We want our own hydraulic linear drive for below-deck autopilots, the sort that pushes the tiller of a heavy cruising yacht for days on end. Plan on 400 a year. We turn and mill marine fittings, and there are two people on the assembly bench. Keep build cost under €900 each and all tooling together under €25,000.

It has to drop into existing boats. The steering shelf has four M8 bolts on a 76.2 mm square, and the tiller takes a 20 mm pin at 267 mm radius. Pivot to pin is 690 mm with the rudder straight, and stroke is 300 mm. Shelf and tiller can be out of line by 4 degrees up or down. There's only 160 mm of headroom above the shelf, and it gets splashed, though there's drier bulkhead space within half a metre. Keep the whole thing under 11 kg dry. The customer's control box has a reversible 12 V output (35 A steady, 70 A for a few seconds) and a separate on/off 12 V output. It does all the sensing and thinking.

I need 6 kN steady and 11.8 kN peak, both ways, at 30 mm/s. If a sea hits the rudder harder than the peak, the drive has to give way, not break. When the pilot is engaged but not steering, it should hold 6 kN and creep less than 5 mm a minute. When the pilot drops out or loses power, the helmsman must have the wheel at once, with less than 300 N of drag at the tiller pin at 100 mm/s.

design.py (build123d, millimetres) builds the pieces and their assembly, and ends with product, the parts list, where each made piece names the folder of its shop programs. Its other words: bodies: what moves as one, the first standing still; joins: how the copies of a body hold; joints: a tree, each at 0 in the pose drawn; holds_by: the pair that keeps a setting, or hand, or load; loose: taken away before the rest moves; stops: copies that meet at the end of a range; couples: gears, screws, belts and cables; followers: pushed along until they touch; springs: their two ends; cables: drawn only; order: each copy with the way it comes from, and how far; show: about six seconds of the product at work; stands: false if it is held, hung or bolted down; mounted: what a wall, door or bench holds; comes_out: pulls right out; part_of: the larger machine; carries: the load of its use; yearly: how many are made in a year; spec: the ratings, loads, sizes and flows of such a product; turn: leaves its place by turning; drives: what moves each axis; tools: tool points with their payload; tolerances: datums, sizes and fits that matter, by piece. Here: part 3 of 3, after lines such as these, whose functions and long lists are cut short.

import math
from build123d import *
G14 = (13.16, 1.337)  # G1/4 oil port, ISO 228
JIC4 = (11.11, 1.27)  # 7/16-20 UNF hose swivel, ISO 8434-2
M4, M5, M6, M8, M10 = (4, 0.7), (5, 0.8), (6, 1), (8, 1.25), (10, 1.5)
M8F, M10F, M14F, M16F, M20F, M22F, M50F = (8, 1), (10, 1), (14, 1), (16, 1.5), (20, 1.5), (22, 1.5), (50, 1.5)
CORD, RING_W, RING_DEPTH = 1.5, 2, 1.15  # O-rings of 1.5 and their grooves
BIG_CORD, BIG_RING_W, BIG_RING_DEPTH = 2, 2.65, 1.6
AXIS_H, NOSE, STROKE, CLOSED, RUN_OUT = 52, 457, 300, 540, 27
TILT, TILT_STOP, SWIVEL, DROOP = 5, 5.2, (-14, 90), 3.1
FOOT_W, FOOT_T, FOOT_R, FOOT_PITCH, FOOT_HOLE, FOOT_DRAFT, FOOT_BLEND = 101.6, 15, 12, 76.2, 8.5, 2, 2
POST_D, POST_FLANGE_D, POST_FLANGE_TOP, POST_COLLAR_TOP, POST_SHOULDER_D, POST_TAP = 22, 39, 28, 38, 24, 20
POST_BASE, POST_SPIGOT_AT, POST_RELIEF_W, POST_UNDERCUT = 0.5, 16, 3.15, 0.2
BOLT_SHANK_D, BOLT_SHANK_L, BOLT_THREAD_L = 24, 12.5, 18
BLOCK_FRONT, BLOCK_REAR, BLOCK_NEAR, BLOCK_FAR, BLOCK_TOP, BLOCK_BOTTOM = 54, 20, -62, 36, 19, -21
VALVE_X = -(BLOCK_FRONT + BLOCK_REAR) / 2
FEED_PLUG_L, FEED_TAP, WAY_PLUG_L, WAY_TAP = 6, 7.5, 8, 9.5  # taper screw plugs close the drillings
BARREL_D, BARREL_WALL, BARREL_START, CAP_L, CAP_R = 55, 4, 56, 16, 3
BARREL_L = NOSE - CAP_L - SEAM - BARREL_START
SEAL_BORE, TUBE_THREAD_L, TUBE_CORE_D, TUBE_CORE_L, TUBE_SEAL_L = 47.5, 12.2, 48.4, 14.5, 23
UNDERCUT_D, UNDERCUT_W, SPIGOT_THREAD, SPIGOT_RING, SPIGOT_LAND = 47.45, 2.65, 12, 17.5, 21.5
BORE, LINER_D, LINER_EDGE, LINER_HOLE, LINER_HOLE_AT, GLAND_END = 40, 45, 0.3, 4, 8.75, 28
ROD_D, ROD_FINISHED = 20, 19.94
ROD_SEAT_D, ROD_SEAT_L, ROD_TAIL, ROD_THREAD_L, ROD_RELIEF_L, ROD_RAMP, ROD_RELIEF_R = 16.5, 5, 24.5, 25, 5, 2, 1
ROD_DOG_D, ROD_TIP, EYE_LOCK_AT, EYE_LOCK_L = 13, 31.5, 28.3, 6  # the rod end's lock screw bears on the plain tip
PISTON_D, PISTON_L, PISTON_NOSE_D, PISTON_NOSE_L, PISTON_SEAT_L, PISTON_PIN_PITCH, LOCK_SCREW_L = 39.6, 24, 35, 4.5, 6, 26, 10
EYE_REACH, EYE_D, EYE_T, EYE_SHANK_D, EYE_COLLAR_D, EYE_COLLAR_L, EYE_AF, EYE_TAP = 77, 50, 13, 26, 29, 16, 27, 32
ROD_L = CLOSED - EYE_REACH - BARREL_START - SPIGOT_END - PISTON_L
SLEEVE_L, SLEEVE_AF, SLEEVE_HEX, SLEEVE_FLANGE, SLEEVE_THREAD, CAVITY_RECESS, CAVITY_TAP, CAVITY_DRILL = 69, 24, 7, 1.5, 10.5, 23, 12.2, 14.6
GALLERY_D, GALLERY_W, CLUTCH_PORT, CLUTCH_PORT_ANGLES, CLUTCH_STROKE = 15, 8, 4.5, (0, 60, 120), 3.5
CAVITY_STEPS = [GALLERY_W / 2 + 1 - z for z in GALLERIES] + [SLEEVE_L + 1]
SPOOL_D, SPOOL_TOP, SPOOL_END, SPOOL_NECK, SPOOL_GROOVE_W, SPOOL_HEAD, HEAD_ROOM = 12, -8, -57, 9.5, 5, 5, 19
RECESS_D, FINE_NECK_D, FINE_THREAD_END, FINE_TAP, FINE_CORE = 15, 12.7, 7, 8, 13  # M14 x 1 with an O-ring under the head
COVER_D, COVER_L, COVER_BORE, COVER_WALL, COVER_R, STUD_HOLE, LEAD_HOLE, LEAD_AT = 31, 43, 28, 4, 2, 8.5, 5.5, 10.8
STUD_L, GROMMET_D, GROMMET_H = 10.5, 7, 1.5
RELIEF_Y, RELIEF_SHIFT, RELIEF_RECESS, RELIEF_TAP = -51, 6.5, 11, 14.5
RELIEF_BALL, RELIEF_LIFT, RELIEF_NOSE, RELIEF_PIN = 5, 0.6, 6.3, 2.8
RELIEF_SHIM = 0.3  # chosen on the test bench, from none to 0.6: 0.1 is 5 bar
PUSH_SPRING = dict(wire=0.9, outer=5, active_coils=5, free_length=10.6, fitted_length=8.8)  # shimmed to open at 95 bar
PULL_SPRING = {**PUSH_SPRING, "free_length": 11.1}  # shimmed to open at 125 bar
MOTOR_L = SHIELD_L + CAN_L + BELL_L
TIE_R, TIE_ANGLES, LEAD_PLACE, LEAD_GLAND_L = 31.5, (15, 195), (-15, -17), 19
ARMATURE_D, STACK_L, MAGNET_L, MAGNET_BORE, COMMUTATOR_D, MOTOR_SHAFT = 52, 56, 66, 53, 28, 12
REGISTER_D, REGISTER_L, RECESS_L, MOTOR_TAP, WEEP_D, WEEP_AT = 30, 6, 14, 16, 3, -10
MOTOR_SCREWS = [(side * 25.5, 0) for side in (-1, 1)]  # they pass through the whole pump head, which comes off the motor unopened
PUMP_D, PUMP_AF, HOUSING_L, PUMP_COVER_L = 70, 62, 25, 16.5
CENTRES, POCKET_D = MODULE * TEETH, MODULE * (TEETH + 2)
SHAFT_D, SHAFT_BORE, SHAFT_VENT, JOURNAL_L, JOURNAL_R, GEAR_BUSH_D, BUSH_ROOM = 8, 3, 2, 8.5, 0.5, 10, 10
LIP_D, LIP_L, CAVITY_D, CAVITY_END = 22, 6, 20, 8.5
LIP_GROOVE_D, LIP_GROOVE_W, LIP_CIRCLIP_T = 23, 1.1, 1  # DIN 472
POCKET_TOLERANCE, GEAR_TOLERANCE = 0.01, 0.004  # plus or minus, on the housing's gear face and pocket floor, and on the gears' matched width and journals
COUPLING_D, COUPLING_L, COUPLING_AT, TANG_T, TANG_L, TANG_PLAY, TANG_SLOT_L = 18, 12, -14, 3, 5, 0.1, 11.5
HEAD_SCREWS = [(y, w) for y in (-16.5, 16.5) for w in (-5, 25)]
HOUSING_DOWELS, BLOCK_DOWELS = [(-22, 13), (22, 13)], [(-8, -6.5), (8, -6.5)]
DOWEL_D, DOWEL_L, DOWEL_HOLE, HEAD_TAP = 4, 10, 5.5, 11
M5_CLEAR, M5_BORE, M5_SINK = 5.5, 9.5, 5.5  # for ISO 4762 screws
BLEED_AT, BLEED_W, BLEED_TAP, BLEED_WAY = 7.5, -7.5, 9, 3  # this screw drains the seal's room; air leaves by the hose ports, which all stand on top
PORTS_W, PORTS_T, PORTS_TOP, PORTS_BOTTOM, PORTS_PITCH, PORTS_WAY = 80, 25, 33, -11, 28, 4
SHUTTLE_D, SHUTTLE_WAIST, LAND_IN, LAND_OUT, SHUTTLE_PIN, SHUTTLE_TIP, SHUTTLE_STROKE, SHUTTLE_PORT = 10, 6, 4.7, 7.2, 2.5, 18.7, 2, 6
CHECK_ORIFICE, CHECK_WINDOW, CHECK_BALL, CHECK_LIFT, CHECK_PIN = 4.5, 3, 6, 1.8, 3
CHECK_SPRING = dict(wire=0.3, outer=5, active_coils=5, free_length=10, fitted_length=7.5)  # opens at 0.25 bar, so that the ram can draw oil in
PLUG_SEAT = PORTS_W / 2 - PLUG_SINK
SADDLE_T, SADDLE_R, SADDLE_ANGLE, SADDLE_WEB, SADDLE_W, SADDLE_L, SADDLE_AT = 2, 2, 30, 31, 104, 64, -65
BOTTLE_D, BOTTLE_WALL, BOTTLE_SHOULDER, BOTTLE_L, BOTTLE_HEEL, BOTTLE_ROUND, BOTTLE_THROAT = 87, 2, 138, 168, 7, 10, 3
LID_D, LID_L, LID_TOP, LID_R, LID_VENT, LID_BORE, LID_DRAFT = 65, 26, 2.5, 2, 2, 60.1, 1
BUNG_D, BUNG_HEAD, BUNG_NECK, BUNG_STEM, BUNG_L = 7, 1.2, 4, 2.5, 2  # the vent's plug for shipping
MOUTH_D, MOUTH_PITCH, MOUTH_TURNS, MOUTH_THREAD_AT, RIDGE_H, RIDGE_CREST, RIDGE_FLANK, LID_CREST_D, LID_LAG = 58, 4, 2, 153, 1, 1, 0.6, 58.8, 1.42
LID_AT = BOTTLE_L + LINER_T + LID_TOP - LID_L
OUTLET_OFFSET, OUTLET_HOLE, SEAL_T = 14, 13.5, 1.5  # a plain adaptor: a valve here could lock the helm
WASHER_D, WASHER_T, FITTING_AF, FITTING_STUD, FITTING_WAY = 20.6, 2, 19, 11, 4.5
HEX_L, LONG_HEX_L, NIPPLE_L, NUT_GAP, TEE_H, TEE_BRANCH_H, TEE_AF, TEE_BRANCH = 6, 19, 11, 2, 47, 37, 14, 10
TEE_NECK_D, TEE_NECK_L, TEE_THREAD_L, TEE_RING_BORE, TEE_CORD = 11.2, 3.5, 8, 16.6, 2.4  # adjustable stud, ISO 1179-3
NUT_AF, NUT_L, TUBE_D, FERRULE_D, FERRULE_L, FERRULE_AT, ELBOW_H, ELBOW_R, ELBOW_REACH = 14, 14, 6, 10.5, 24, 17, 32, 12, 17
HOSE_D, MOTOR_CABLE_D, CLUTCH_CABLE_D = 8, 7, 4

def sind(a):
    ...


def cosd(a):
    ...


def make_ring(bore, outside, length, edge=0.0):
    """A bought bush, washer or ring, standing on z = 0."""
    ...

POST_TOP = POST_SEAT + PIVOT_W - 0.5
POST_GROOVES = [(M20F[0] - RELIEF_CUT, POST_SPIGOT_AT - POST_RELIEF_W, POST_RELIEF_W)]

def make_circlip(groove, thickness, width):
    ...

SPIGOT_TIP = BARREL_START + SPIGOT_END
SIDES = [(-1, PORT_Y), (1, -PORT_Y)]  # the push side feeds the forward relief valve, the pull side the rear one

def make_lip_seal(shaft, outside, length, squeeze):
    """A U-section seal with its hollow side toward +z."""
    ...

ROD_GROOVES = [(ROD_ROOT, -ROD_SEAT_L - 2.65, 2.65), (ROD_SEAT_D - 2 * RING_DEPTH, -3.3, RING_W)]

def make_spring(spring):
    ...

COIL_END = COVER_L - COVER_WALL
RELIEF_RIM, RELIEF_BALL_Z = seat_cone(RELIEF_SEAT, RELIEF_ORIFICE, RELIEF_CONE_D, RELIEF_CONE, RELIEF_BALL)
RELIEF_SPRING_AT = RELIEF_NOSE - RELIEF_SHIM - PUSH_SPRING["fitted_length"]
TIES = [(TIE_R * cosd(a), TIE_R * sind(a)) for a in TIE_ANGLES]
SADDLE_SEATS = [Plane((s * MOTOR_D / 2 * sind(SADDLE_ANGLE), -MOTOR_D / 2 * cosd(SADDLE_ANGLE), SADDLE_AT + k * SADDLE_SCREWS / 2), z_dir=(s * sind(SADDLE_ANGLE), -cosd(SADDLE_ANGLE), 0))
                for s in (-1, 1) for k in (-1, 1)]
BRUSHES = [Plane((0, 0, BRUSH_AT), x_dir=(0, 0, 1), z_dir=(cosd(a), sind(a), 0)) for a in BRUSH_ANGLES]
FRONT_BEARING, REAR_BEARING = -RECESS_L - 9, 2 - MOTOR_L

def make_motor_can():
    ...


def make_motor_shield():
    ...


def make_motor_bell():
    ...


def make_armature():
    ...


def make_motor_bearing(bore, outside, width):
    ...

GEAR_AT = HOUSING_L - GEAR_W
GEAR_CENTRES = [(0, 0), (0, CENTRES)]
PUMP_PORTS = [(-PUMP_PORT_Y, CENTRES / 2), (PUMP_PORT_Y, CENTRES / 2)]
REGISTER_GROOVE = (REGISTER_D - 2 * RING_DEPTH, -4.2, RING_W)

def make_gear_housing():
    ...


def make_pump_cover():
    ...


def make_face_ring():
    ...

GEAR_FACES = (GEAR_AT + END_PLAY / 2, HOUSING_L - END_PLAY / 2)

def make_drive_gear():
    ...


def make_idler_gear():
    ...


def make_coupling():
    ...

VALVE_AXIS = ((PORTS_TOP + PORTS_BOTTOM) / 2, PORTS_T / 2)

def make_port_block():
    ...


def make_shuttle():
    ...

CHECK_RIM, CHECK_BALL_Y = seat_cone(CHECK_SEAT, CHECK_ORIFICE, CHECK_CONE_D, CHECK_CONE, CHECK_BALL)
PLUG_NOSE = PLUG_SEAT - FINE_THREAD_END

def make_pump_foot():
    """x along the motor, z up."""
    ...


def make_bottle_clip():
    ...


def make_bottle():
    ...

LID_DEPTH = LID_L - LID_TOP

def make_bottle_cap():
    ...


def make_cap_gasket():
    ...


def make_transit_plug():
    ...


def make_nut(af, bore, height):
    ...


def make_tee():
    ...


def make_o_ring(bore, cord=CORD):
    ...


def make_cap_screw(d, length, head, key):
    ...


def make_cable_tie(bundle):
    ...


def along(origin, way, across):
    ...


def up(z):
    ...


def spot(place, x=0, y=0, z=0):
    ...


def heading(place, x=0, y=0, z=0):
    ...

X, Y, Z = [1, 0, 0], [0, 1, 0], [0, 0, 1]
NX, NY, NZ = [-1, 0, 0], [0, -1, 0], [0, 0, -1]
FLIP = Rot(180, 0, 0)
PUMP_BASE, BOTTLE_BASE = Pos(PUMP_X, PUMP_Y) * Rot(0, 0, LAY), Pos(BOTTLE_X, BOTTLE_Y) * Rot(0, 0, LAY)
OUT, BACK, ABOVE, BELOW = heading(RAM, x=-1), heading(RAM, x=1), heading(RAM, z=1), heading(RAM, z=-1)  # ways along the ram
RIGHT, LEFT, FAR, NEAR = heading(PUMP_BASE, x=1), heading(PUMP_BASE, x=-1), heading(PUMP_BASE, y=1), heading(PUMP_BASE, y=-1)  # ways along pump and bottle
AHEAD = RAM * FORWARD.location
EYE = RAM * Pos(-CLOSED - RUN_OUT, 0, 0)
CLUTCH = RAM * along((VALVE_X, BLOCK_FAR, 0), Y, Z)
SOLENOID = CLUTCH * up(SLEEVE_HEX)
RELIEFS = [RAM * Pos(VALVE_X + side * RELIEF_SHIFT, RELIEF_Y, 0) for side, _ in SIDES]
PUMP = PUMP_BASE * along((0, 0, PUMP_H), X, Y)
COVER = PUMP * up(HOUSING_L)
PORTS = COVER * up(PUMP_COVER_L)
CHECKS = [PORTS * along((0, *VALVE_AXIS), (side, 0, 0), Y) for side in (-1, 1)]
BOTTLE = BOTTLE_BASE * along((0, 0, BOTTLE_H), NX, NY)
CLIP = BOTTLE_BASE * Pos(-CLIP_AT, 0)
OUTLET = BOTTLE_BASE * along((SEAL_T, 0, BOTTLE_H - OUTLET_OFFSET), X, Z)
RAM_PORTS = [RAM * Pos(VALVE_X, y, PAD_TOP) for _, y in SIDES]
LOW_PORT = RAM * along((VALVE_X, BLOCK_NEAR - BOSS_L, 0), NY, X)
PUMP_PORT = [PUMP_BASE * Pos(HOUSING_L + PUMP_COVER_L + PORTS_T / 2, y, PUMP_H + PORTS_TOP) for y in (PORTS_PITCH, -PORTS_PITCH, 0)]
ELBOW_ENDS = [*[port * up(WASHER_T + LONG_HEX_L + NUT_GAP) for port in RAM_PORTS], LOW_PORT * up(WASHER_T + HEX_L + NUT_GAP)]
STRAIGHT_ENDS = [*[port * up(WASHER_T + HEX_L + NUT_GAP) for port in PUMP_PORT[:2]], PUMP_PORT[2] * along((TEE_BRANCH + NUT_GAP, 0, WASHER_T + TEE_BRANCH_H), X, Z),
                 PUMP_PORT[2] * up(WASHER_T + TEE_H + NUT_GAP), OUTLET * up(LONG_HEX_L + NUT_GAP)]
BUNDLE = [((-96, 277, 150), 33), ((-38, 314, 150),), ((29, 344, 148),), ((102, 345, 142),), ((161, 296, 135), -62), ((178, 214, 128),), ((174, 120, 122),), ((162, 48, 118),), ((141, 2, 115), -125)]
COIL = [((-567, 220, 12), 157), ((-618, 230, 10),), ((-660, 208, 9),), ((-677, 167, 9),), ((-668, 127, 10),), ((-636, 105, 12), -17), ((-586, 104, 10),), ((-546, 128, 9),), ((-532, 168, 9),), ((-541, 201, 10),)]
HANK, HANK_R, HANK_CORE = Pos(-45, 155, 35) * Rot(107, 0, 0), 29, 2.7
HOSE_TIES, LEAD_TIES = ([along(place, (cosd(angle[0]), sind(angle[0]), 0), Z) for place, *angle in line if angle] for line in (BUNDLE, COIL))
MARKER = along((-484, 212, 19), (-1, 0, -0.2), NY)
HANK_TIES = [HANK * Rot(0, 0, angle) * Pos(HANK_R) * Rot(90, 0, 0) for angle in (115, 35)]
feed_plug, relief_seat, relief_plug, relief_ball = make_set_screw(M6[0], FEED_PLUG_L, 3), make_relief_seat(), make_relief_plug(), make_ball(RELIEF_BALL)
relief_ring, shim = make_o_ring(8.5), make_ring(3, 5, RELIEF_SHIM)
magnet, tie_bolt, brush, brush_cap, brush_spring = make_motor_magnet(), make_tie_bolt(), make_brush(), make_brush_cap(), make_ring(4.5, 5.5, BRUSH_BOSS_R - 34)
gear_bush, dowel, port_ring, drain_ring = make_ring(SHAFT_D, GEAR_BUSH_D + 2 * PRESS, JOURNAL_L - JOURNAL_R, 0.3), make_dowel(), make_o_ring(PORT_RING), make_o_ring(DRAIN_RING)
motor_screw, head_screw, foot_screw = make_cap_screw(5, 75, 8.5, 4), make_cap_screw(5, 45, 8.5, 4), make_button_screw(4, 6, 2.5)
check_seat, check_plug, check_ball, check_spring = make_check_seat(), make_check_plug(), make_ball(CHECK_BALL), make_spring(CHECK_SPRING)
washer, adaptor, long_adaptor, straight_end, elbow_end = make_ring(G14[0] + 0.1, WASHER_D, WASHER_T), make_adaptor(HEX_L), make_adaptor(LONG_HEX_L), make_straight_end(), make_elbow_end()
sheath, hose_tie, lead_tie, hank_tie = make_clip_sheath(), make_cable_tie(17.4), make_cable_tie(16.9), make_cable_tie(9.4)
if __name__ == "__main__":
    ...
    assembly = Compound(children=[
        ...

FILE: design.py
        *[place * up(RELIEF_BALL_Z) * relief_ball for place in RELIEFS],  # Relief ball
        RELIEFS[0] * up(RELIEF_SPRING_AT) * make_spring(PUSH_SPRING),  # Push relief spring-1
        RELIEFS[1] * up(RELIEF_SPRING_AT) * make_spring(PULL_SPRING),  # Pull relief spring-1
        *[place * relief_plug for place in RELIEFS],  # Relief plug
        *[place * up(BLOCK_TOP - RING_W / 2) * relief_ring for place in RELIEFS],  # Relief O-ring
        *[place * up(RELIEF_NOSE - RELIEF_SHIM) * shim for place in RELIEFS],  # Relief shim
        PUMP * make_motor_can(),  # Motor can-1
        *[PUMP * Rot(0, 0, TIE_ANGLES[0] + 10 + 90 * k) * magnet for k in range(4)],  # Motor magnet
        PUMP * make_motor_shield(),  # Motor front shield-1
        PUMP * make_motor_bell(),  # Motor rear bell-1
        *[PUMP * Pos(x, y) * tie_bolt for x, y in TIES],  # Motor tie bolt
        *[PUMP * plane.location * brush for plane in BRUSHES],  # Motor brush
        *[PUMP * plane.location * up(34) * brush_spring for plane in BRUSHES],  # Motor brush coil
        *[PUMP * plane.location * brush_cap for plane in BRUSHES],  # Motor brush cap
        PUMP * up(FRONT_BEARING) * make_motor_bearing(MOTOR_SHAFT, 28, 8),  # Motor front bearing-1
        PUMP * up(REAR_BEARING) * make_motor_bearing(8, 22, 7),  # Motor rear bearing-1
        PUMP * make_armature(),  # Motor armature-1
        PUMP_BASE * Pos(SADDLE_AT, 0) * make_pump_foot(),  # Pump foot-1
        *[PUMP * plane.offset(SADDLE_T).location * foot_screw for plane in SADDLE_SEATS],  # Foot screw
        PUMP * up(COUPLING_AT) * make_coupling(),  # Coupling-1
        PUMP * make_gear_housing(),  # Gear housing-1
        PUMP * up(REGISTER_GROOVE[1] + RING_W / 2) * make_o_ring(27.5),  # Water O-ring-1
        PUMP * make_lip_seal(SHAFT_D, LIP_D, LIP_L, 0.3),  # Shaft seal-1
        PUMP * up(-LIP_CIRCLIP_T - 0.05) * make_circlip(LIP_GROOVE_D, LIP_CIRCLIP_T, 2.5),  # Seal circlip-1
        *[PUMP * Pos(x, y, z) * gear_bush for z in (GEAR_AT - JOURNAL_L, HOUSING_L + JOURNAL_R) for x, y in GEAR_CENTRES],  # Gear bush
        PUMP * make_drive_gear(),  # Drive gear-1
        PUMP * Pos(0, CENTRES) * Rot(0, 0, 180) * make_idler_gear(),  # Idler gear-1
        PUMP * up(HOUSING_L - RING_DEPTH / 2) * make_face_ring(),  # Pump O-ring-1
        PUMP * along((-PUMP_AF / 2, BLEED_W, BLEED_AT), NX, Y) * make_ring(5.1, 9, 1),  # Bleed washer-1
        PUMP * along((-PUMP_AF / 2 - 1, BLEED_W, BLEED_AT), NX, Y) * make_cap_screw(5, 8, 8.5, 4),  # Bleed screw-1
        *[place * Pos(x, y, -DOWEL_L / 2) * dowel for place, points in ((COVER, HOUSING_DOWELS), (PORTS, BLOCK_DOWELS)) for x, y in points],  # Dowel
        COVER * make_pump_cover(),  # Pump cover-1
        *[PORTS * Pos(x, y, PORTS_T - M5_SINK) * motor_screw for x, y in MOTOR_SCREWS],  # Motor screw
        PORTS * make_port_block(),  # Port block-1
        *[PORTS * Pos(x, y, RING_DEPTH / 2) * port_ring for x, y in PUMP_PORTS],  # Port O-ring
        *[PORTS * Pos(x, y, RING_DEPTH / 2) * drain_ring for x, y in GEAR_CENTRES],  # Drain O-ring
        *[PORTS * Pos(x, y, PORTS_T - M5_SINK) * head_screw for x, y in HEAD_SCREWS],  # Head screw
        CHECKS[1] * make_shuttle(),  # Shuttle-1
        *[place * check_seat for place in CHECKS],  # Check seat
        *[place * up(CHECK_BALL_Y) * check_ball for place in CHECKS],  # Check ball
        *[place * up(PLUG_NOSE - CHECK_SPRING["fitted_length"]) * check_spring for place in CHECKS],  # Check spring
        *[place * Rot(0, 0, 55) * check_plug for place in CHECKS],  # Check plug
        CLIP * make_bottle_clip(),  # Bottle clip-1
        *[CLIP * Rot(0, 0, turn) * sheath for turn in (0, 180)],  # Clip sheath
        BOTTLE * make_bottle(),  # Bottle-1
        BOTTLE * up(LID_AT) * make_bottle_cap(),  # Bottle cap-1
        BOTTLE * up(LID_AT + LID_DEPTH) * make_cap_gasket(),  # Cap gasket-1
        BOTTLE * up(LID_AT + LID_L) * make_transit_plug(),  # Transit plug-1
        OUTLET * FLIP * make_ring(G14[0] + 0.1, WASHER_D - 1, SEAL_T + 0.25),  # Outlet gasket-1
        OUTLET * FLIP * up(SEAL_T + BOTTLE_WALL) * make_nut(17, G14[0], 6),  # Outlet nut-1
        *[port * washer for port in (*RAM_PORTS, LOW_PORT, *PUMP_PORT[:2])],  # Bonded washer
        *[place * long_adaptor for place in (*[port * up(WASHER_T) for port in RAM_PORTS], OUTLET)],  # Long adaptor
        *[port * up(WASHER_T) * adaptor for port in (LOW_PORT, *PUMP_PORT[:2])],  # Adaptor
        PUMP_PORT[2] * up(WASHER_T) * make_tee(),  # Tee-1
        PUMP_PORT[2] * up(WASHER_T) * make_nut(FITTING_AF, G14[0], HEX_L),  # Tee lock nut-1
        PUMP_PORT[2] * make_ring(TEE_RING_BORE, WASHER_D, WASHER_T),  # Tee retaining ring-1
        PUMP_PORT[2] * up(WASHER_T / 2) * make_o_ring(11, TEE_CORD),  # Tee O-ring-1
        *[place * elbow_end for place in ELBOW_ENDS],  # Elbow hose end
        *[place * straight_end for place in STRAIGHT_ENDS],  # Straight hose end
        *[place * hose_tie for place in HOSE_TIES],  # Hose tie
        *[place * lead_tie for place in LEAD_TIES],  # Lead tie
        MARKER * make_cable_tie(MOTOR_CABLE_D - 0.3),  # Lead marker-1
        *[place * hank_tie for place in HANK_TIES],  # Hank tie
    ])


def made(folder, material, finish, **more):
    return {"folder": folder, "material": material, "finish": finish, **more}


def bought(name, material, finish, grams, **more):
    return {"bought": name, "material": material, "finish": finish, "grams": grams, **more}


def thread(male, size, start, end):
    start, end = ([0, 0, p] if isinstance(p, (int, float)) else list(p) for p in (start, end))
    return {"male": male, "d": size[0], "pitch": size[1], "from": start, "to": end}


def copies(name, *numbers):
    return [f"{name}-{k}" for k in numbers or (1,)]


def put(names, way=None, travel=30, **more):
    return {"put": [names] if isinstance(names, str) else names, **({"from": way, "travel": travel} if way else {}), **more}


def ring(name):
    return {"bought": f"ORING {name}", "material": "rubber NBR"}


def hose_end(place, elbow=False):
    """Where a hose starts inside its ferrule and where it leaves it."""
    reach = [(ELBOW_REACH + d, 0, ELBOW_H) if elbow else (0, 0, FERRULE_AT + d) for d in (FERRULE_L - 8, FERRULE_L + 2)]
    a, b = (Vector(spot(place, *p)) for p in reach)
    return list(a), list(b), list((b - a).normalized())


def run(*points):
    """A cable's points (body, place), or (body, place, direction); where none is given it heads from the point before to the next."""
    rows = []
    for k, (body, place, *way) in enumerate(points):
        before, after = Vector(points[max(k - 1, 0)][1]), Vector(points[min(k + 1, len(points) - 1)][1])
        rows.append([body, [round(v, 2) for v in place], [round(v, 3) for v in (way[0] if way else (after - before).normalized())]])
    return rows


def lying(body, *places):
    return [(body, place) for place in places]


def hose(start, points, end, body):
    a, b, way = hose_end(start)
    c, d, out = hose_end(end, body == "ram")
    back = [-v for v in out]
    return {"d": HOSE_D, "finish": BRAID, "through": run(("frame", a, way), ("frame", b, way), *points, (body, d, back), (body, c, back))}


def strand(line, count, radius, start, twist):
    """One strand of a bundle: it keeps that radius from the middle line, at an angle that starts there and turns by twist from row to row."""
    out = []
    for i in range(count):
        k = i % len(line)
        place, *tie = line[k]
        way = Vector(cosd(tie[0]), sind(tie[0]), 0) if tie else (Vector(line[(k + 1) % len(line)][0]) - Vector(line[k - 1][0])).normalized()
        angle = start + twist * i
        out.append(("frame", Vector(place) + (Vector(Z).cross(way) * cosd(angle) + Vector(Z) * sind(angle)) * radius, way))
    return out


def bundle(k):
    return strand(BUNDLE, len(BUNDLE), 4.8, (110, 230, 350)[k], 0)


def hank():
    """The clutch lead, coiled in three turns that twist round each other."""
    place = lambda a: Vector(spot(HANK * Rot(0, 0, a) * Pos(HANK_R) * Rot(0, a / 3, 0), HANK_CORE))
    return [("ram", place(a), (place(a - 1) - place(a)).normalized()) for a in range(-45, -1006, -40)]


GREY, BRAID, BRIGHT = "#464b58 paint", "#a89a96 plastic", "stainless steel"
ALU, STEEL, CASE, STAINLESS = "aluminium 6061-T6", "free-cutting steel 11SMnPb30", "case-hardening steel 16MnCr5", "stainless steel 316"
POLE_STEEL = "steel C10C"
MOTOR = "permanent-magnet DC motor 12 V 300 W 2900 rpm, four poles, with leads"
SOLENOID_NAME = "tubular push solenoid 12 V 12 W, 30 N holding, 22 N over its 3.5 mm stroke, M14x1: conical pole, non-magnetic ring, core tube and plunger"
PIVOT_BEARING, ROD_END = "spherical plain bearing GE20 2RS stainless 20x35x16, sealed and greased", "ball rod end, stainless, ISO 12240-4 size 20, ordered with an M16x1.5 female thread and an M5 side hole"
TEE_NAME = "run tee 7/16-20 JIC with adjustable G1/4 stud, ISO 1179-3"
STUD, NIPPLE = thread(True, G14, 0, -FITTING_STUD), lambda z: thread(True, JIC4, z, z + NIPPLE_L)
SWIVEL_NUT = [thread(False, JIC4, 0, NIPPLE_L - NUT_GAP)]
MOTOR_FIXED = ["Motor can-1", "Motor front shield-1", "Motor rear bell-1", "Motor front bearing-1", "Motor rear bearing-1", *copies("Motor magnet", 1, 2, 3, 4),
               *[copy for name in ("Motor tie bolt", "Motor brush", "Motor brush coil", "Motor brush cap") for copy in copies(name, 1, 2)]]
LEAN = round(math.sqrt(TILT**2 - DROOP**2), 1)
PIVOT, LEAD_END, HANK_END = [0, 0, AXIS_H], (-616, 233, 24), (-11, 147, 51)
LEAD_TIPS = [((-666, 228, 24), (-676, 228, 24)), ((-666, 220, 23), (-675, 218, 22))]  # the stripped ends of the motor's two cores
MOTOR_LEAD = [spot(PUMP, *LEAD_PLACE, -MOTOR_L + z) for z in (8, -LEAD_GLAND_L - 2)]

COIL_LEAD = [spot(SOLENOID, LEAD_AT, 0, z) for z in (COIL_END, COVER_L + STUD_L)]
SCREW_PLUGS = [*copies("Screw plug", 1, 2, 3), "Large screw plug-1"]
SOLENOID_FIXED = ["Solenoid pole-1", "Solenoid ring-1", "Solenoid tube-1"]
RELIEF_SPRINGS = ["Push relief spring-1", "Pull relief spring-1"]
SLEEVE_SEALS = ["Sleeve head O-ring-1", "Outer sleeve O-ring-1", "Middle sleeve O-ring-1", "Inner sleeve O-ring-1"]
GEAR_FACE_R = SHAFT_D / 2 + 2  # between journal and tooth roots
HOUSING_FACE = [0, -PUMP_D / 3, HOUSING_L]
RAM_MOUTHS = [spot(port, z=WASHER_T + LONG_HEX_L) for port in RAM_PORTS]

product = {
    "name": "Hydraulic linear autopilot drive",
    "yearly": 400,
    "pieces": {
        "Foot": made("foot", "ductile iron", GREY),
        "Pivot post": made("pivot_post", STAINLESS, BRIGHT, threads=[thread(False, M10, POST_TOP, POST_TOP - POST_TAP), thread(True, M20F, POST_BASE, POST_GROOVES[0][1])]),
        "Post nut": {"bought": "ISO4035 M20x1.5", "material": STAINLESS},
        "Pivot bolt": made("pivot_bolt", STAINLESS, BRIGHT, threads=[thread(True, M10, -3.15, -BOLT_THREAD_L)]),
        "Pivot bearing ball": bought(PIVOT_BEARING, "stainless steel 420", BRIGHT, 32),
        "Pivot bearing race": bought(PIVOT_BEARING, "stainless steel 420", BRIGHT, 33),
        "Circlip": bought("internal circlip DIN 472 35x1.5 stainless", "stainless spring steel 301", BRIGHT, 3, flexible=True),
        "Valve block": made("valve_block", ALU, GREY, threads=[thread(True, M50F, (-BARREL_START - UNDERCUT_W, 0, 0), (-BARREL_START - SPIGOT_THREAD, 0, 0)),
                                                               thread(False, M22F, (VALVE_X, BLOCK_FAR - BIG_RING_W, 0), (VALVE_X, BLOCK_FAR - CAVITY_TAP, 0)),
                                                               *[thread(False, M10F, (VALVE_X + s * RELIEF_SHIFT, RELIEF_Y, BLOCK_TOP - RING_W), (VALVE_X + s * RELIEF_SHIFT, RELIEF_Y, BLOCK_TOP - RELIEF_TAP)) for s, _ in SIDES]]),
        "Screw plug": bought("hexagon socket sealing plug M6x6, taper thread DIN 158, precoated with sealant", STAINLESS, GREY, 1, threads=[thread(True, M6, 0, -FEED_PLUG_L)]),
        "Large screw plug": bought("hexagon socket sealing plug DIN 906 M8x1, taper thread, precoated with sealant", STAINLESS, BRIGHT, 2, threads=[thread(True, M8F, 0, -WAY_PLUG_L)]),
        "Barrel": made("barrel", ALU, GREY, threads=[thread(False, M50F, 0, TUBE_THREAD_L), thread(False, M50F, BARREL_L, BARREL_L - TUBE_THREAD_L)]),
        "Liner": made("liner", ALU, "aluminium"),
        "Barrel O-ring": ring("44x2"),
        "Liner O-ring": ring("37.5x1.5"),
        "Gland": made("gland", ALU, GREY, threads=[thread(True, M50F, UNDERCUT_W, SPIGOT_THREAD)]),
        "Rod bush": made("rod_bush", "phosphor bronze", "bronze"),
        "Rod seal": bought("U-cup rod seal 20x28x5.7 NBR", "rubber NBR", "black rubber", 2),
        "Wiper": bought("metal-cased rod wiper 20x28x5/7 NBR", "rubber NBR", "black rubber", 2),
        "Rod": made("rod", STAINLESS, "chrome", threads=[thread(True, M16F, ROD_GROOVES[0][1], -ROD_TAIL), thread(True, M16F, ROD_L + ROD_RELIEF_L, ROD_L + ROD_THREAD_L)]),
        "Rod O-ring": ring("14x1.5"),
        "Piston": made("piston", ALU, "aluminium", threads=[thread(False, M16F, 0, PISTON_L - PISTON_SEAT_L)]),
        "Wear band": bought("split PTFE wear band 40x37x9.5", "PTFE", "#6b5236 plastic", 4, flexible=True),
        "Piston O-ring": ring("32x2.5"),
        "Piston seal": bought("polyurethane piston seal ring 40x36.6x3", "TPU", "#c88a2a rubber", 0.7),
        "Piston lock screw": {"bought": "ISO4026 M5x10"},
        "Rod end": bought(ROD_END, STAINLESS, BRIGHT, 310, threads=[thread(False, M16F, (EYE_REACH, 0, 0), (EYE_REACH - EYE_TAP, 0, 0)),
                                                                    thread(False, M5, *[(EYE_REACH - EYE_LOCK_AT, 0, -d / 2) for d in (EYE_SHANK_D, M16F[0])])]),
        "Rod end lock screw": {"bought": "ISO4026 M5x6", "material": STAINLESS},
        "Rod end ball": bought(ROD_END, "stainless steel 420", "chrome", 32),
        "Clutch sleeve": made("clutch_sleeve", CASE, GREY, threads=[thread(True, M22F, -BIG_RING_W, -SLEEVE_THREAD)]),
        "Sleeve head O-ring": ring("19.5x2"),
        "Outer sleeve O-ring": ring("17x1.5"),
        "Middle sleeve O-ring": ring("16x1.5"),
        "Inner sleeve O-ring": ring("15x1.5"),
        "Clutch spool": made("clutch_spool", CASE, "steel"),
        "Clutch spring": made("clutch_spring", "spring steel", "steel"),
        "Solenoid pole": bought(SOLENOID_NAME, POLE_STEEL, "nickel", 32, threads=[thread(True, M14F, -RING_W, -FINE_THREAD_END)]),
        "Solenoid ring": bought(SOLENOID_NAME, "stainless steel 304", BRIGHT, 6),
        "Solenoid tube": bought(SOLENOID_NAME, POLE_STEEL, "nickel", 32, threads=[thread(True, M8, COIL_END, COVER_L + STUD_L)]),
        "Solenoid plunger": bought(SOLENOID_NAME, POLE_STEEL, "steel", 26),
        "Solenoid coil": bought("potted solenoid coil 12 V 12 W, 18 bore, with lead", "copper", "copper", 69),
        "Coil cover": made("coil_cover", STEEL, GREY),
        "Coil nut": {"bought": "ISO7040 M8", "material": STAINLESS},
        "Lead grommet": bought("push-in strain relief bush for a 4 mm cable, 5.5 hole", "rubber CR", "black rubber", 0.2),
        "Plug O-ring": ring("12.5x1.5"),
        "Relief seat": made("relief_seat", CASE, "steel"),
        "Relief ball": {"bought": "BALL 5"},
        "Push relief spring": made("push_relief_spring", "spring steel", "steel"),
        "Pull relief spring": made("pull_relief_spring", "spring steel", "steel"),
        "Relief plug": made("relief_plug", STEEL, GREY, threads=[thread(True, M10F, BLOCK_TOP - RING_W, RELIEF_NOSE)]),
        "Relief O-ring": ring("8.5x1.5"),
        "Relief shim": bought("shim ring 3x5x0.3", "spring steel", "steel", 0.03),
        "Motor can": bought(MOTOR, "mild steel S235", GREY, 715, threads=[thread(False, M4, seat.origin, seat.offset(-4.5).origin) for seat in SADDLE_SEATS]),
        "Motor magnet": bought(MOTOR, "ferrite", "#303030 plastic", 90),
        "Motor front shield": bought(MOTOR, "aluminium A380", GREY, 245, threads=[thread(False, M5, (x, y, 0), (x, y, -MOTOR_TAP)) for x, y in MOTOR_SCREWS]),
        "Motor rear bell": bought(MOTOR, "aluminium A380", GREY, 290),
        "Motor tie bolt": bought(MOTOR, "mild steel S235", GREY, 16),
        "Motor brush": bought(MOTOR, "carbon", "#202020 plastic", 5),
        "Motor brush coil": bought(MOTOR, "phosphor bronze", "bronze", 0.5),
        "Motor brush cap": bought(MOTOR, "bakelite", GREY, 5),
        "Motor front bearing": bought(MOTOR, "bearing steel 100Cr6", "steel", 21),
        "Motor rear bearing": bought(MOTOR, "bearing steel 100Cr6", "steel", 12),
        "Motor armature": bought(MOTOR, "electrical steel M400-50A", "copper", 1250),
        "Pump foot": made("pump_foot", "steel DC01", "#23262b paint"),
        "Foot screw": {"bought": "ISO7380 M4x6", "material": STAINLESS},
        "Coupling": made("coupling", "phenolic laminate", "#8a5a2b plastic"),
        "Gear housing": made("gear_housing", ALU, GREY),
        "Water O-ring": ring("27.5x1.5"),
        "Shaft seal": bought("pressure-type rotary shaft seal BABSL 8x22x6 NBR, 10 bar, with a second lip against air", "rubber NBR", "black rubber", 4),
        "Seal circlip": bought("internal circlip DIN 472 22x1 stainless", "stainless spring steel 301", BRIGHT, 1, flexible=True),
        "Gear bush": bought("PTFE-lined wrapped bronze bush 8x10x8", "phosphor bronze", "bronze", 2),
        "Drive gear": made("drive_gear", CASE, "steel"),
        "Idler gear": made("idler_gear", CASE, "steel"),
        "Pump O-ring": bought("nitrile sealing ring 34 x 1.5, laid in an oval groove", "rubber NBR", "black rubber", 0.3),
        "Bleed washer": bought("bonded sealing washer M5", STAINLESS, GREY, 0.3),
        "Bleed screw": {"bought": "ISO4762 M5x8", "material": STAINLESS, "finish": GREY},
        "Dowel": {"bought": "ISO2338 4x10"},
        "Pump cover": made("pump_cover", ALU, GREY),
        "Motor screw": {"bought": "ISO4762 M5x75", "material": STAINLESS},
        "Port block": made("port_block", ALU, GREY, threads=[thread(False, M14F, (s * (PLUG_SEAT - RING_W), *VALVE_AXIS), (s * (PLUG_SEAT - FINE_TAP), *VALVE_AXIS)) for s in (-1, 1)]),
        "Port O-ring": ring("7x1.5"),
        "Drain O-ring": ring("4x1.5"),
        "Head screw": {"bought": "ISO4762 M5x45", "material": STAINLESS},
        "Shuttle": made("shuttle", CASE, "steel"),
        "Check seat": made("check_seat", CASE, "steel"),
        "Check ball": {"bought": "BALL 6"},
        "Check spring": made("check_spring", "spring steel", "steel"),
        "Check plug": made("check_plug", STEEL, GREY, threads=[thread(True, M14F, PLUG_SEAT - RING_W, PLUG_NOSE)]),
        "Bottle clip": made("bottle_clip", "stainless spring steel 301", BRIGHT, flexible=True),
        "Clip sheath": bought("black adhesive-lined heat-shrink end cap, 24 wide", "rubber CR", "black rubber", 3),
        "Bottle": made("bottle", "HDPE", "#f1ecec plastic"),
        "Bottle cap": made("bottle_cap", "PP", "#f4f2f2 plastic"),
        "Cap gasket": bought("vented cap liner 59.8x2.2, closed-cell NBR foam", "foam", "black rubber", 2),
        "Transit plug": bought("push-in sealing plug for a 2 mm hole, white NBR", "rubber NBR", "#f4f2f2 rubber", 0.1),
        "Outlet gasket": bought("flat gasket G1/4 NBR", "rubber NBR", "black rubber", 0.4),
        "Outlet nut": bought("back nut G1/4, 17 across flats", "brass C360", "brass", 6, threads=[thread(False, G14, 0, 6)]),
        "Bonded washer": bought("bonded sealing washer G1/4", STAINLESS, "brass", 3),
        "Long adaptor": bought("long adaptor G1/4 to 7/16-20 JIC", "brass C360", "brass", 45, threads=[STUD, NIPPLE(LONG_HEX_L)]),
        "Adaptor": bought("adaptor G1/4 to 7/16-20 JIC", "brass C360", "brass", 30, threads=[STUD, NIPPLE(HEX_L)]),
        "Tee": bought(TEE_NAME, "brass C360", "brass", 86, threads=[thread(True, G14, -TEE_NECK_L, -FITTING_STUD), thread(True, G14, 0, TEE_THREAD_L), NIPPLE(TEE_H),
                                                                    thread(True, JIC4, (TEE_BRANCH, 0, TEE_BRANCH_H), (TEE_BRANCH + NIPPLE_L, 0, TEE_BRANCH_H))]),
        "Tee lock nut": bought(TEE_NAME, "brass C360", "brass", 9, threads=[thread(False, G14, 0, HEX_L)]),
        "Tee retaining ring": bought(TEE_NAME, STAINLESS, "brass", 2),
        "Tee O-ring": bought(TEE_NAME, "rubber NBR", "black rubber", 0.2),
        "Elbow hose end": bought("90 degree swivel hose end 7/16-20 JIC, crimped on braided PTFE hose, 200 bar", "brass C360", "brass", 24, threads=SWIVEL_NUT),
        "Straight hose end": bought("straight swivel hose end 7/16-20 JIC, crimped on braided PTFE hose, 200 bar", "brass C360", "brass", 20, threads=SWIVEL_NUT),
        "Hose tie": bought("cable tie 3.6 x 150", "PA6", "white plastic", 0.5),
        "Lead tie": bought("cable tie 3.6 x 140", "PA6", "white plastic", 0.4),
        "Lead marker": bought("cable tie 3.6 x 100, cut short", "PA6", "white plastic", 0.2),
        "Hank tie": bought("cable tie 3.6 x 100", "PA6", "white plastic", 0.4),
    },
    "bodies": {
        "frame": ["Foot-1"],
        "ram": ["Valve block-1", "Pivot bearing race-1", "Circlip-1", *SCREW_PLUGS, "Barrel-1", "Liner-1", *copies("Barrel O-ring", 1, 2), "Liner O-ring-1", "Gland-1", "Rod bush-1",
                "Rod seal-1", "Wiper-1", "Clutch sleeve-1", *SLEEVE_SEALS, "Clutch spring-1", *SOLENOID_FIXED, "Solenoid coil-1", "Coil cover-1", "Coil nut-1", "Lead grommet-1", "Plug O-ring-1",
                *copies("Relief seat", 1, 2), *RELIEF_SPRINGS, *copies("Relief plug", 1, 2), *copies("Relief O-ring", 1, 2), *copies("Relief shim", 1, 2), *copies("Bonded washer", 1, 2, 3), *copies("Long adaptor", 1, 2), "Adaptor-1",
                *copies("Elbow hose end", 1, 2, 3), *copies("Hank tie", 1, 2)],
        "rod": ["Rod-1", "Rod O-ring-1", "Piston-1", "Wear band-1", "Piston O-ring-1", "Piston seal-1", "Piston lock screw-1", "Rod end-1", "Rod end lock screw-1"],
        "eye": ["Rod end ball-1"],
        "plunger": ["Solenoid plunger-1"],
        "spool": ["Clutch spool-1"],
        "relief 1": ["Relief ball-1"],
        "relief 2": ["Relief ball-2"],
        "rotor": ["Motor armature-1", "Coupling-1", "Drive gear-1"],
        "idler": ["Idler gear-1"],
        "shuttle": ["Shuttle-1"],
        "check 1": ["Check ball-1"],
        "check 2": ["Check ball-2"],
        "cap": ["Bottle cap-1", "Cap gasket-1"],
        "vent": ["Transit plug-1"],
    },
    "joins": [
        ["Pivot post-1", "Foot-1", "press"],
        ["Pivot bearing race-1", "Valve block-1", "press"],
        *[[seat, "Valve block-1", "press"] for seat in copies("Relief seat", 1, 2)],
        ["Rod bush-1", "Gland-1", "press"],
        ["Wiper-1", "Gland-1", "press"],
        ["Lead grommet-1", "Coil cover-1", "press"],
        *[["Solenoid ring-1", part, "weld"] for part in ("Solenoid pole-1", "Solenoid tube-1")],  # by the solenoid's maker, before the tube is turned and bored
        ["Solenoid coil-1", "Coil cover-1", "glue"],  # epoxy potting compound
        ["Shaft seal-1", "Gear housing-1", "press"],
        *[[f"Gear bush-{k}", "Gear housing-1" if k < 3 else "Pump cover-1", "press"] for k in (1, 2, 3, 4)],
        *[[f"Dowel-{k}", "Gear housing-1" if k < 3 else "Pump cover-1", "press"] for k in (1, 2, 3, 4)],  # m6 in H7, tapped in, and shut in by the next part
        *[[seat, "Port block-1", "press"] for seat in copies("Check seat", 1, 2)],
        *[[sheath, "Bottle clip-1", "glue"] for sheath in copies("Clip sheath", 1, 2)],
        ["Bottle-1", "Bottle clip-1", "snap"],  # on board it stands upright with its bead on the clip, and the fitter adds a tie
        ["Cap gasket-1", "Bottle cap-1", "snap"],
    ],
    "joints": [
        # On board, the tiller and its pin hold both ball joints, and the rod is also free to spin in the cylinder
        {"name": "pivot", "type": "ball", "on": "frame", "moves": "ram", "at": PIVOT, "axis": Z, "range": {"tilt": [DROOP - TILT, DROOP + TILT], "lean": [-LEAN, LEAN], "turn": list(SWIVEL)}, "holds_by": "load"},
        {"name": "stroke", "type": "slide", "on": "ram", "moves": "rod", "at": spot(AHEAD, z=NOSE), "axis": OUT, "range": [-RUN_OUT, STROKE - RUN_OUT]},
        {"name": "eye", "type": "ball", "on": "rod", "moves": "eye", "at": spot(EYE), "axis": ABOVE, "range": {"tilt": [-8, 8], "lean": [-8, 8], "turn": [-180, 180]}, "holds_by": "load"},
        {"name": "clutch", "type": "slide", "on": "ram", "moves": "plunger", "at": spot(SOLENOID), "axis": NY, "range": [0, CLUTCH_STROKE]},
        {"name": "bypass", "type": "slide", "on": "ram", "moves": "spool", "at": spot(CLUTCH), "axis": NY, "range": [0, CLUTCH_STROKE]},
        *[{"name": f"relief {k}", "type": "slide", "on": "ram", "moves": f"relief {k}", "at": spot(place, z=RELIEF_BALL_Z), "axis": ABOVE, "range": [0, RELIEF_LIFT]} for k, place in enumerate(RELIEFS, 1)],
        {"name": "pump", "type": "hinge", "on": "frame", "moves": "rotor", "at": spot(PUMP), "axis": RIGHT},
        {"name": "idler", "type": "hinge", "on": "frame", "moves": "idler", "at": spot(PUMP, 0, CENTRES, GEAR_AT), "axis": RIGHT},
        {"name": "shuttle", "type": "slide", "on": "frame", "moves": "shuttle", "at": spot(CHECKS[1]), "axis": FAR, "range": [-SHUTTLE_STROKE, SHUTTLE_STROKE], "holds_by": "load"},
        *[{"name": f"check {k}", "type": "slide", "on": "frame", "moves": f"check {k}", "at": spot(place, z=CHECK_BALL_Y), "axis": way, "range": [0, CHECK_LIFT]}
          for k, place, way in zip((1, 2), CHECKS, (NEAR, FAR))],
        {"name": "cap", "type": "screw", "on": "frame", "moves": "cap", "at": spot(BOTTLE, z=BOTTLE_L), "axis": LEFT, "pitch": MOUTH_PITCH, "range": [0, 360 * (MOUTH_TURNS + 0.5)], "comes_out": True,
         "holds_by": ["Cap gasket-1", "Bottle-1"]},
        # The bottle travels full with its vent plugged; the fitter pulls the plug once it stands upright.
        {"name": "vent", "type": "slide", "on": "cap", "moves": "vent", "at": spot(BOTTLE, z=LID_AT + LID_L), "axis": LEFT, "range": [0, 2 * BUNG_L], "loose": True, "holds_by": ["Transit plug-1", "Bottle cap-1"]},
    ],
    "stops": [
        {"joint": "stroke", "at": -RUN_OUT, "between": ["Piston-1", "Valve block-1"]},
        {"joint": "stroke", "at": STROKE - RUN_OUT, "between": ["Piston-1", "Gland-1"]},
        {"joint": "clutch", "at": 0, "between": ["Solenoid plunger-1", "Solenoid tube-1"]},
        {"joint": "clutch", "at": CLUTCH_STROKE, "between": ["Solenoid plunger-1", "Solenoid pole-1"]},
        *[{"joint": f"relief {k}", "at": at, "between": [f"Relief ball-{k}", f"{stop}-{k}"]} for k in (1, 2) for at, stop in ((0, "Relief seat"), (RELIEF_LIFT, "Relief plug"))],
        *[{"joint": "shuttle", "at": side * SHUTTLE_STROKE, "between": ["Shuttle-1", f"Check seat-{k}"]} for k, side in ((1, -1), (2, 1))],
    ],
    "couples": [{"follows": "idler", "drive": "pump", "ratio": -1, "between": ["Idler gear-1", "Drive gear-1"]}],
    "followers": [
        {"joint": "bypass", "between": ["Clutch spool-1", "Solenoid plunger-1"], "toward": -1},
        *[{"joint": f"check {k}", "between": [f"Check ball-{k}", "Shuttle-1"], "toward": -1} for k in (1, 2)],
    ],
    "springs": [
        {"copy": "Clutch spring-1", "from": ["ram", spot(CLUTCH, z=-CAVITY_STEPS[-1])], "to": ["spool", spot(CLUTCH, z=SPOOL_END)]},
        *[{"copy": copy, "from": ["ram", spot(place, z=RELIEF_NOSE - RELIEF_SHIM)], "to": [f"relief {k}", spot(place, z=RELIEF_SPRING_AT)]}
          for k, copy, place in zip((1, 2), RELIEF_SPRINGS, RELIEFS)],
        *[{"copy": f"Check spring-{k}", "from": ["frame", spot(place, z=PLUG_NOSE)], "to": [f"check {k}", spot(place, z=PLUG_NOSE - CHECK_SPRING["fitted_length"])]} for k, place in enumerate(CHECKS, 1)],
    ],
    # One motor drives pump and stroke, through the oil, and the stroke's brake is the oil that the check valves trap
    # The solenoid's rating is what it holds for hours, warm, with the bypass shut.
    "drives": [
        {"joint": "stroke", "by": ["Liner-1", "Piston-1"], "rated": 6000, "peak": 11800, "speed": 30, "brake": True},
        {"joint": "pump", "by": ["Motor can-1", "Motor armature-1"], "rated": 1, "peak": 2, "speed": 17400},
        {"joint": "clutch", "by": ["Solenoid tube-1", "Solenoid plunger-1"], "rated": 30, "peak": 30, "speed": 70},
    ],
    "tools": [{"on": "Rod end ball-1", "at": spot(EYE), "payload_kg": 0}],  # it lifts nothing: its load is the thrust under "carries"
    "carries": [{"on": ["Rod end-1"], "newtons": 11800, "way": BACK}],
    # Supply: the course computer, a cabinet of its own, switches both rails from the boat's 12 V battery, has their fuses, limits the current and cuts both on standby.
    #   Motor rail, 12 V reversing, 30 A steady and 60 A peak: red and black leads of 4 mm2 in one sheath, to the two brushes.
    #   Clutch rail, 12 V, 1 A: brown and blue cores, to the solenoid coil. Without current the spring opens the bypass and frees the helm.
    # The drive has no sensor, board or stop button of its own. The first four lines are not cables but the oil hoses, of 5 bore: push, pull, low pressure, reservoir
    "cables": [
        hose(STRAIGHT_ENDS[0], [*lying("frame", (-220, 264, 153), (-188, 265, 165), (-138, 264, 160)), *bundle(0), ("frame", (110, -14, 122)), ("ram", (66, 0, 130))], ELBOW_ENDS[0], "ram"),
        hose(STRAIGHT_ENDS[1], [*lying("frame", (-213, 215, 152), (-170, 234, 162)), *bundle(1), ("frame", (108, -25, 117)), ("ram", (58, -23, 128))], ELBOW_ENDS[1], "ram"),
        hose(STRAIGHT_ENDS[2], [*lying("frame", (-147, 246, 117), (-124, 264, 136)), *bundle(2), ("frame", (118, -32, 101)), ("ram", (84, -66, 78)), ("ram", (44, -101, 58))], ELBOW_ENDS[2], "ram"),
        hose(STRAIGHT_ENDS[3], lying("frame", (-211, 231, 202), (-159, 227, 226), (-83, 222, 232), (32, 213, 228), (134, 198, 215), (241, 184, 185), (331, 177, 140), (382, 187, 88), (389, 217, 46),
                                     (368, 272, 19), (316, 349, 7), (245, 406, 6), (135, 450, 10), (48, 471, 16), (-43, 479, 24), (-118, 471, 28)), STRAIGHT_ENDS[4], "frame"),
        {"d": MOTOR_CABLE_D, "finish": "black rubber",
         "through": run(*[("frame", p, LEFT) for p in MOTOR_LEAD], *[("frame", spot(MARKER, z=z), heading(MARKER, z=1)) for z in (-2, 2)], ("frame", (-524, 211, 9)),
                        *strand(COIL, 3 * len(COIL) + 1, 5, 200, 9), ("frame", LEAD_END, NX))},
        *[{"d": 3.4, "finish": finish, "through": run(("frame", Vector(LEAD_END) + Vector(2, side * 1.7, 0), NX), ("frame", (-647, 227 + side * 2, 25)), ("frame", bare, Vector(tip) - Vector(bare)))}
          for side, (bare, tip), finish in zip((1, -1), LEAD_TIPS, ("#c0202e plastic", "black plastic"))],
        *[{"d": 2.4, "finish": "copper", "through": run(*lying("frame", *ends))} for ends in LEAD_TIPS],
        {"d": CLUTCH_CABLE_D, "finish": "black rubber", "through": run(*[("ram", p, Y) for p in COIL_LEAD], ("ram", (-35, 118, 50)), ("ram", (-24, 144, 36)), *hank(), ("ram", HANK_END, X))},
        *[{"d": 1.8, "finish": finish, "through": run(("ram", Vector(HANK_END) + Vector(-1, side, 0), X), ("ram", Vector(HANK_END) + Vector(10, 3 * side, 0)))}
          for side, finish in ((1, "#6b4226 plastic"), (-1, "#2a52be plastic"))],
        *[{"d": 1, "finish": "copper", "through": run(*lying("ram", *[Vector(HANK_END) + Vector(x, side * y, 0) for x, y in ((10, 3), (15, 4))]))} for side in (1, -1)],
    ],
    # Thread locker goes on post nut, pivot bolt, barrel, gland, rod end, relief and check plugs, and every screw but the bleed screw; jointing compound on the fittings' studs and the bearing's seat.
    # Seals cross threads and flats on a fitting sleeve. Piston and rod end are each tightened to 45 N m against the rod's flats; the tee is aimed, and then locked by its nut.
    # The screw plugs go in flush, at 3 N m and, the large one, 5 N m.
    "order": [
        {"group": "foot", "steps": [put("Foot-1"), put("Pivot post-1", Z, 35), put("Post nut-1", NZ, 20)]},
        {"group": "cartridge", "steps": [put("Clutch sleeve-1"), *[put(seal, NY, 75) for seal in SLEEVE_SEALS]]},
        {"group": "solenoid", "steps": [put([*SOLENOID_FIXED, "Solenoid plunger-1"]), put("Plug O-ring-1", NY, 20)]},
        {"group": "coil", "steps": [put("Coil cover-1"), put("Solenoid coil-1", NY, 42), put("Lead grommet-1", Y, 15)]},
        *[{"group": f"relief plug {k}", "steps": [put(f"Relief plug-{k}"), put(f"Relief O-ring-{k}", BELOW, 15)]} for k in (1, 2)],
        {"group": "rod", "steps": [
            put("Piston-1"), put("Piston O-ring-1", OUT, 15), put("Piston seal-1", OUT, 15),
            {"group": "bare rod", "steps": [put("Rod-1"), put("Rod O-ring-1", BACK, 30)]}, put("@bare rod", OUT, 35), put("Piston lock screw-1", ABOVE, 15), put("Wear band-1", BACK, 20)]},
        {"group": "liner", "steps": [put("Liner-1"), put("@rod", BACK, 450)]},  # from the rear, so that the piston's seal doesn't cross the ports
        {"group": "gland", "steps": [put("Gland-1"), put("Rod seal-1", BACK, 40), put("Rod bush-1", BACK, 30), put("Wiper-1", OUT, 15), put("Barrel O-ring-2", BACK, 20)]},
        {"group": "ram", "steps": [
            put("Valve block-1"), put(copies("Screw plug", 1, 2), NY, 20), put("Screw plug-3", Y, 10), put("Large screw plug-1", OUT, 12),
            put(["Pivot bearing race-1", "Pivot bearing ball-1"], BELOW, 40), put("Circlip-1", BELOW, 25),
            put(copies("Relief seat", 1, 2), ABOVE, 35), put(copies("Relief ball", 1, 2), ABOVE, 30), put(RELIEF_SPRINGS, ABOVE, 30), put(copies("Relief shim", 1, 2), ABOVE, 20),
            put("@relief plug 1", ABOVE, 25), put("@relief plug 2", ABOVE, 25),
            put("@cartridge", Y, 75), put("Clutch spring-1", Y, 85), put("Clutch spool-1", Y, 70),
            put("@solenoid", Y, 25), put("@coil", Y, 58), put("Coil nut-1", Y, 15),
            put("Barrel O-ring-1", OUT, 20), put("Liner O-ring-1", OUT, 10), put("@liner", OUT, 15), put("Barrel-1", OUT, 470), put("@gland", OUT, 120),
            put(["Rod end-1", "Rod end ball-1"], OUT, 40), put("Rod end lock screw-1", BELOW, 12),
            put(copies("Bonded washer", 1, 2), ABOVE, 10), put("Long adaptor-1", ABOVE, 40), put("Long adaptor-2", ABOVE, 40), put("Bonded washer-3", NY, 10), put("Adaptor-1", NY, 15)]},
        *[{"group": f"check plug {k}", "steps": [put(f"Check plug-{k}"), put(f"Plug O-ring-{k + 1}", way, 15)]} for k, way in ((1, FAR), (2, NEAR))],
        {"group": "port block", "steps": [
            put("Port block-1"), put("Check seat-1", NEAR, 35), put("Shuttle-1", FAR, 65), put("Check seat-2", FAR, 35),
            *[step for k, way in ((1, NEAR), (2, FAR)) for step in (put(f"Check ball-{k}", way, 25), put(f"Check spring-{k}", way, 20), put(f"@check plug {k}", way, 18))],
            put([*copies("Port O-ring", 1, 2), *copies("Drain O-ring", 1, 2)], LEFT, 8)]},
        {"group": "cover", "steps": [put("Pump cover-1"), put(copies("Gear bush", 3, 4), LEFT, 12), put(copies("Dowel", 3, 4), RIGHT, 10)]},
        {"group": "gear pump", "steps": [
            put("Gear housing-1"), put(copies("Gear bush", 1, 2), RIGHT, 20), put("Shaft seal-1", LEFT, 15), put("Seal circlip-1", LEFT, 10), put(copies("Dowel", 1, 2), RIGHT, 10),
            put("Drive gear-1", RIGHT, 35), put("Idler gear-1", RIGHT, 25), put("Pump O-ring-1", RIGHT, 12), put("@cover", RIGHT, 15), put("@port block", RIGHT, 15),
            put(copies("Head screw", 1, 2, 3, 4), RIGHT, 55), put("Water O-ring-1", LEFT, 10), put("Bleed washer-1", NEAR, 10), put("Bleed screw-1", NEAR, 15)]},
        {"group": "pump", "steps": [
            put([*MOTOR_FIXED, "Motor armature-1"]), put("Coupling-1", RIGHT, 20), put("@gear pump", RIGHT, 15), put(copies("Motor screw", 1, 2), RIGHT, 85), put("Pump foot-1", NZ, 25),
            *[put(copies("Foot screw", *pair), heading(PUMP_BASE, 0, side * sind(SADDLE_ANGLE), -cosd(SADDLE_ANGLE)), 18) for side, pair in ((-1, (1, 2)), (1, (3, 4)))],
            put(["Tee-1", "Tee lock nut-1", "Tee retaining ring-1", "Tee O-ring-1"], Z, 15), put(copies("Bonded washer", 4, 5), Z, 10), put(copies("Adaptor", 2, 3), Z, 20)]},
        {"group": "cap", "steps": [put("Bottle cap-1"), put("Cap gasket-1", RIGHT, 28), put("Transit plug-1", LEFT, 6)]},
        {"group": "bottle", "steps": [
            put("Bottle-1"), put("Outlet gasket-1", RIGHT, 8), put("Long adaptor-3", RIGHT, 22), put("Outlet nut-1", LEFT, 175), put("@cap", LEFT, 28, lead=MOUTH_PITCH, at=spot(BOTTLE))]},
        {"group": "reservoir", "steps": [put("Bottle clip-1"), put(copies("Clip sheath", 1, 2), along="Bottle clip-1"), put("@bottle", Z, 105)]},
        put("@foot"), put("@ram", Z, 50), put("Pivot bolt-1", Z, 40), put("@pump", Z, 100), put("@reservoir", Z, 110),
        put("Elbow hose end-1", ABOVE, 20), put("Elbow hose end-2", ABOVE, 20), put("Elbow hose end-3", NY, 15),
        put(copies("Straight hose end", 1, 2), Z, 15), put("Straight hose end-4", Z, 15), put(copies("Straight hose end", 3, 5), RIGHT, 15),
        put([*copies("Hose tie", 1, 2, 3), *copies("Lead tie", 1, 2), "Lead marker-1", *copies("Hank tie", 1, 2)], in_place="tied"),
    ],
    "show": [
        {"move": {"clutch": CLUTCH_STROKE, "shuttle": -SHUTTLE_STROKE, "pivot.tilt": DROOP}, "seconds": 0.6},
        {"move": {"pump": 2700, "stroke": 123, "pivot.turn": 4, "eye.turn": -39}, "seconds": 1.3, "steady": True},
        {"move": {"pump": 5400, "stroke": STROKE - RUN_OUT, "pivot.turn": 0, "eye.turn": -70}, "seconds": 1.3, "steady": True},
        {"move": {"shuttle": SHUTTLE_STROKE}, "seconds": 0.3},
        {"move": {"pump": 2700, "stroke": 123, "pivot.turn": 4, "eye.turn": -39}, "seconds": 1.1, "steady": True},
        {"move": {"pump": 0, "stroke": 0, "pivot.turn": 0, "eye.turn": 0}, "seconds": 1.1, "steady": True},
        {"move": {"shuttle": 0, "clutch": 0, "pivot.tilt": 0}, "seconds": 0.4},
    ],
    "tolerances": {
        "Gear housing": {"general": "ISO 2768-mK", "datums": [HOUSING_FACE], "features": [{"at": at, "place": POCKET_TOLERANCE} for at in (HOUSING_FACE, [GEAR_FACE_R, 0, GEAR_AT])]},
        **{gear: {"general": "ISO 2768-mK", "datums": [[GEAR_FACE_R, 0, GEAR_FACES[0]]], "features": [{"at": [GEAR_FACE_R, 0, z], "place": GEAR_TOLERANCE} for z in GEAR_FACES]} for gear in ("Drive gear", "Idler gear")},
    },
    "stands": False,
    "mounted": ["Foot-1", "Pump foot-1", "Bottle clip-1"],
    "part_of": "boat's steering gear",
    "spec": {
        "grams": 9500,
        "volts": 12, "watts": 372,
        "mates": [["Valve block-1", "G1/4"], ["Port block-1", "G1/4"], ["Foot-1", f"holes {FOOT_PITCH}"]],
        "loads": [{"in": "Liner-1", "bar": 125}, {"in": "Barrel-1", "bar": 125}, {"in": "Bottle-1", "bar": 2}],  # the pull side's relief setting; the reservoir line's limit
        "work": [{"drive": "clutch", "by": "motor", "out": "bypass", "travel": CLUTCH_STROKE, "newtons": 5, "rated": 30}],
        "flows": [
            {"of": "hydraulic oil", "bar": 95, "in": RAM_MOUTHS[0], "out": spot(AHEAD, z=SPIGOT_TIP + RUN_OUT / 2), "bore": 3},
            {"of": "hydraulic oil", "bar": 125, "in": RAM_MOUTHS[1], "out": spot(AHEAD, (BORE + ROD_D) / 4, 0, NOSE / 2)},
            {"of": "hydraulic oil", "bar": 95, "in": RAM_MOUTHS[0], "out": RAM_MOUTHS[1], "open": {"clutch": 0}, "shut": {"clutch": CLUTCH_STROKE}},
            {"of": "hydraulic oil", "bar": 95, "in": spot(PORTS, *PUMP_PORTS[1], -4), "out": spot(PUMP_PORT[0], z=WASHER_T), "open": {"shuttle": SHUTTLE_STROKE}, "shut": {"shuttle": 0}},
            {"of": "hydraulic oil", "bar": 0.1, "in": spot(OUTLET, z=-FITTING_STUD + 1), "out": spot(OUTLET, z=LONG_HEX_L + NIPPLE_L - 1), "bore": 4},
        ],
    },
}
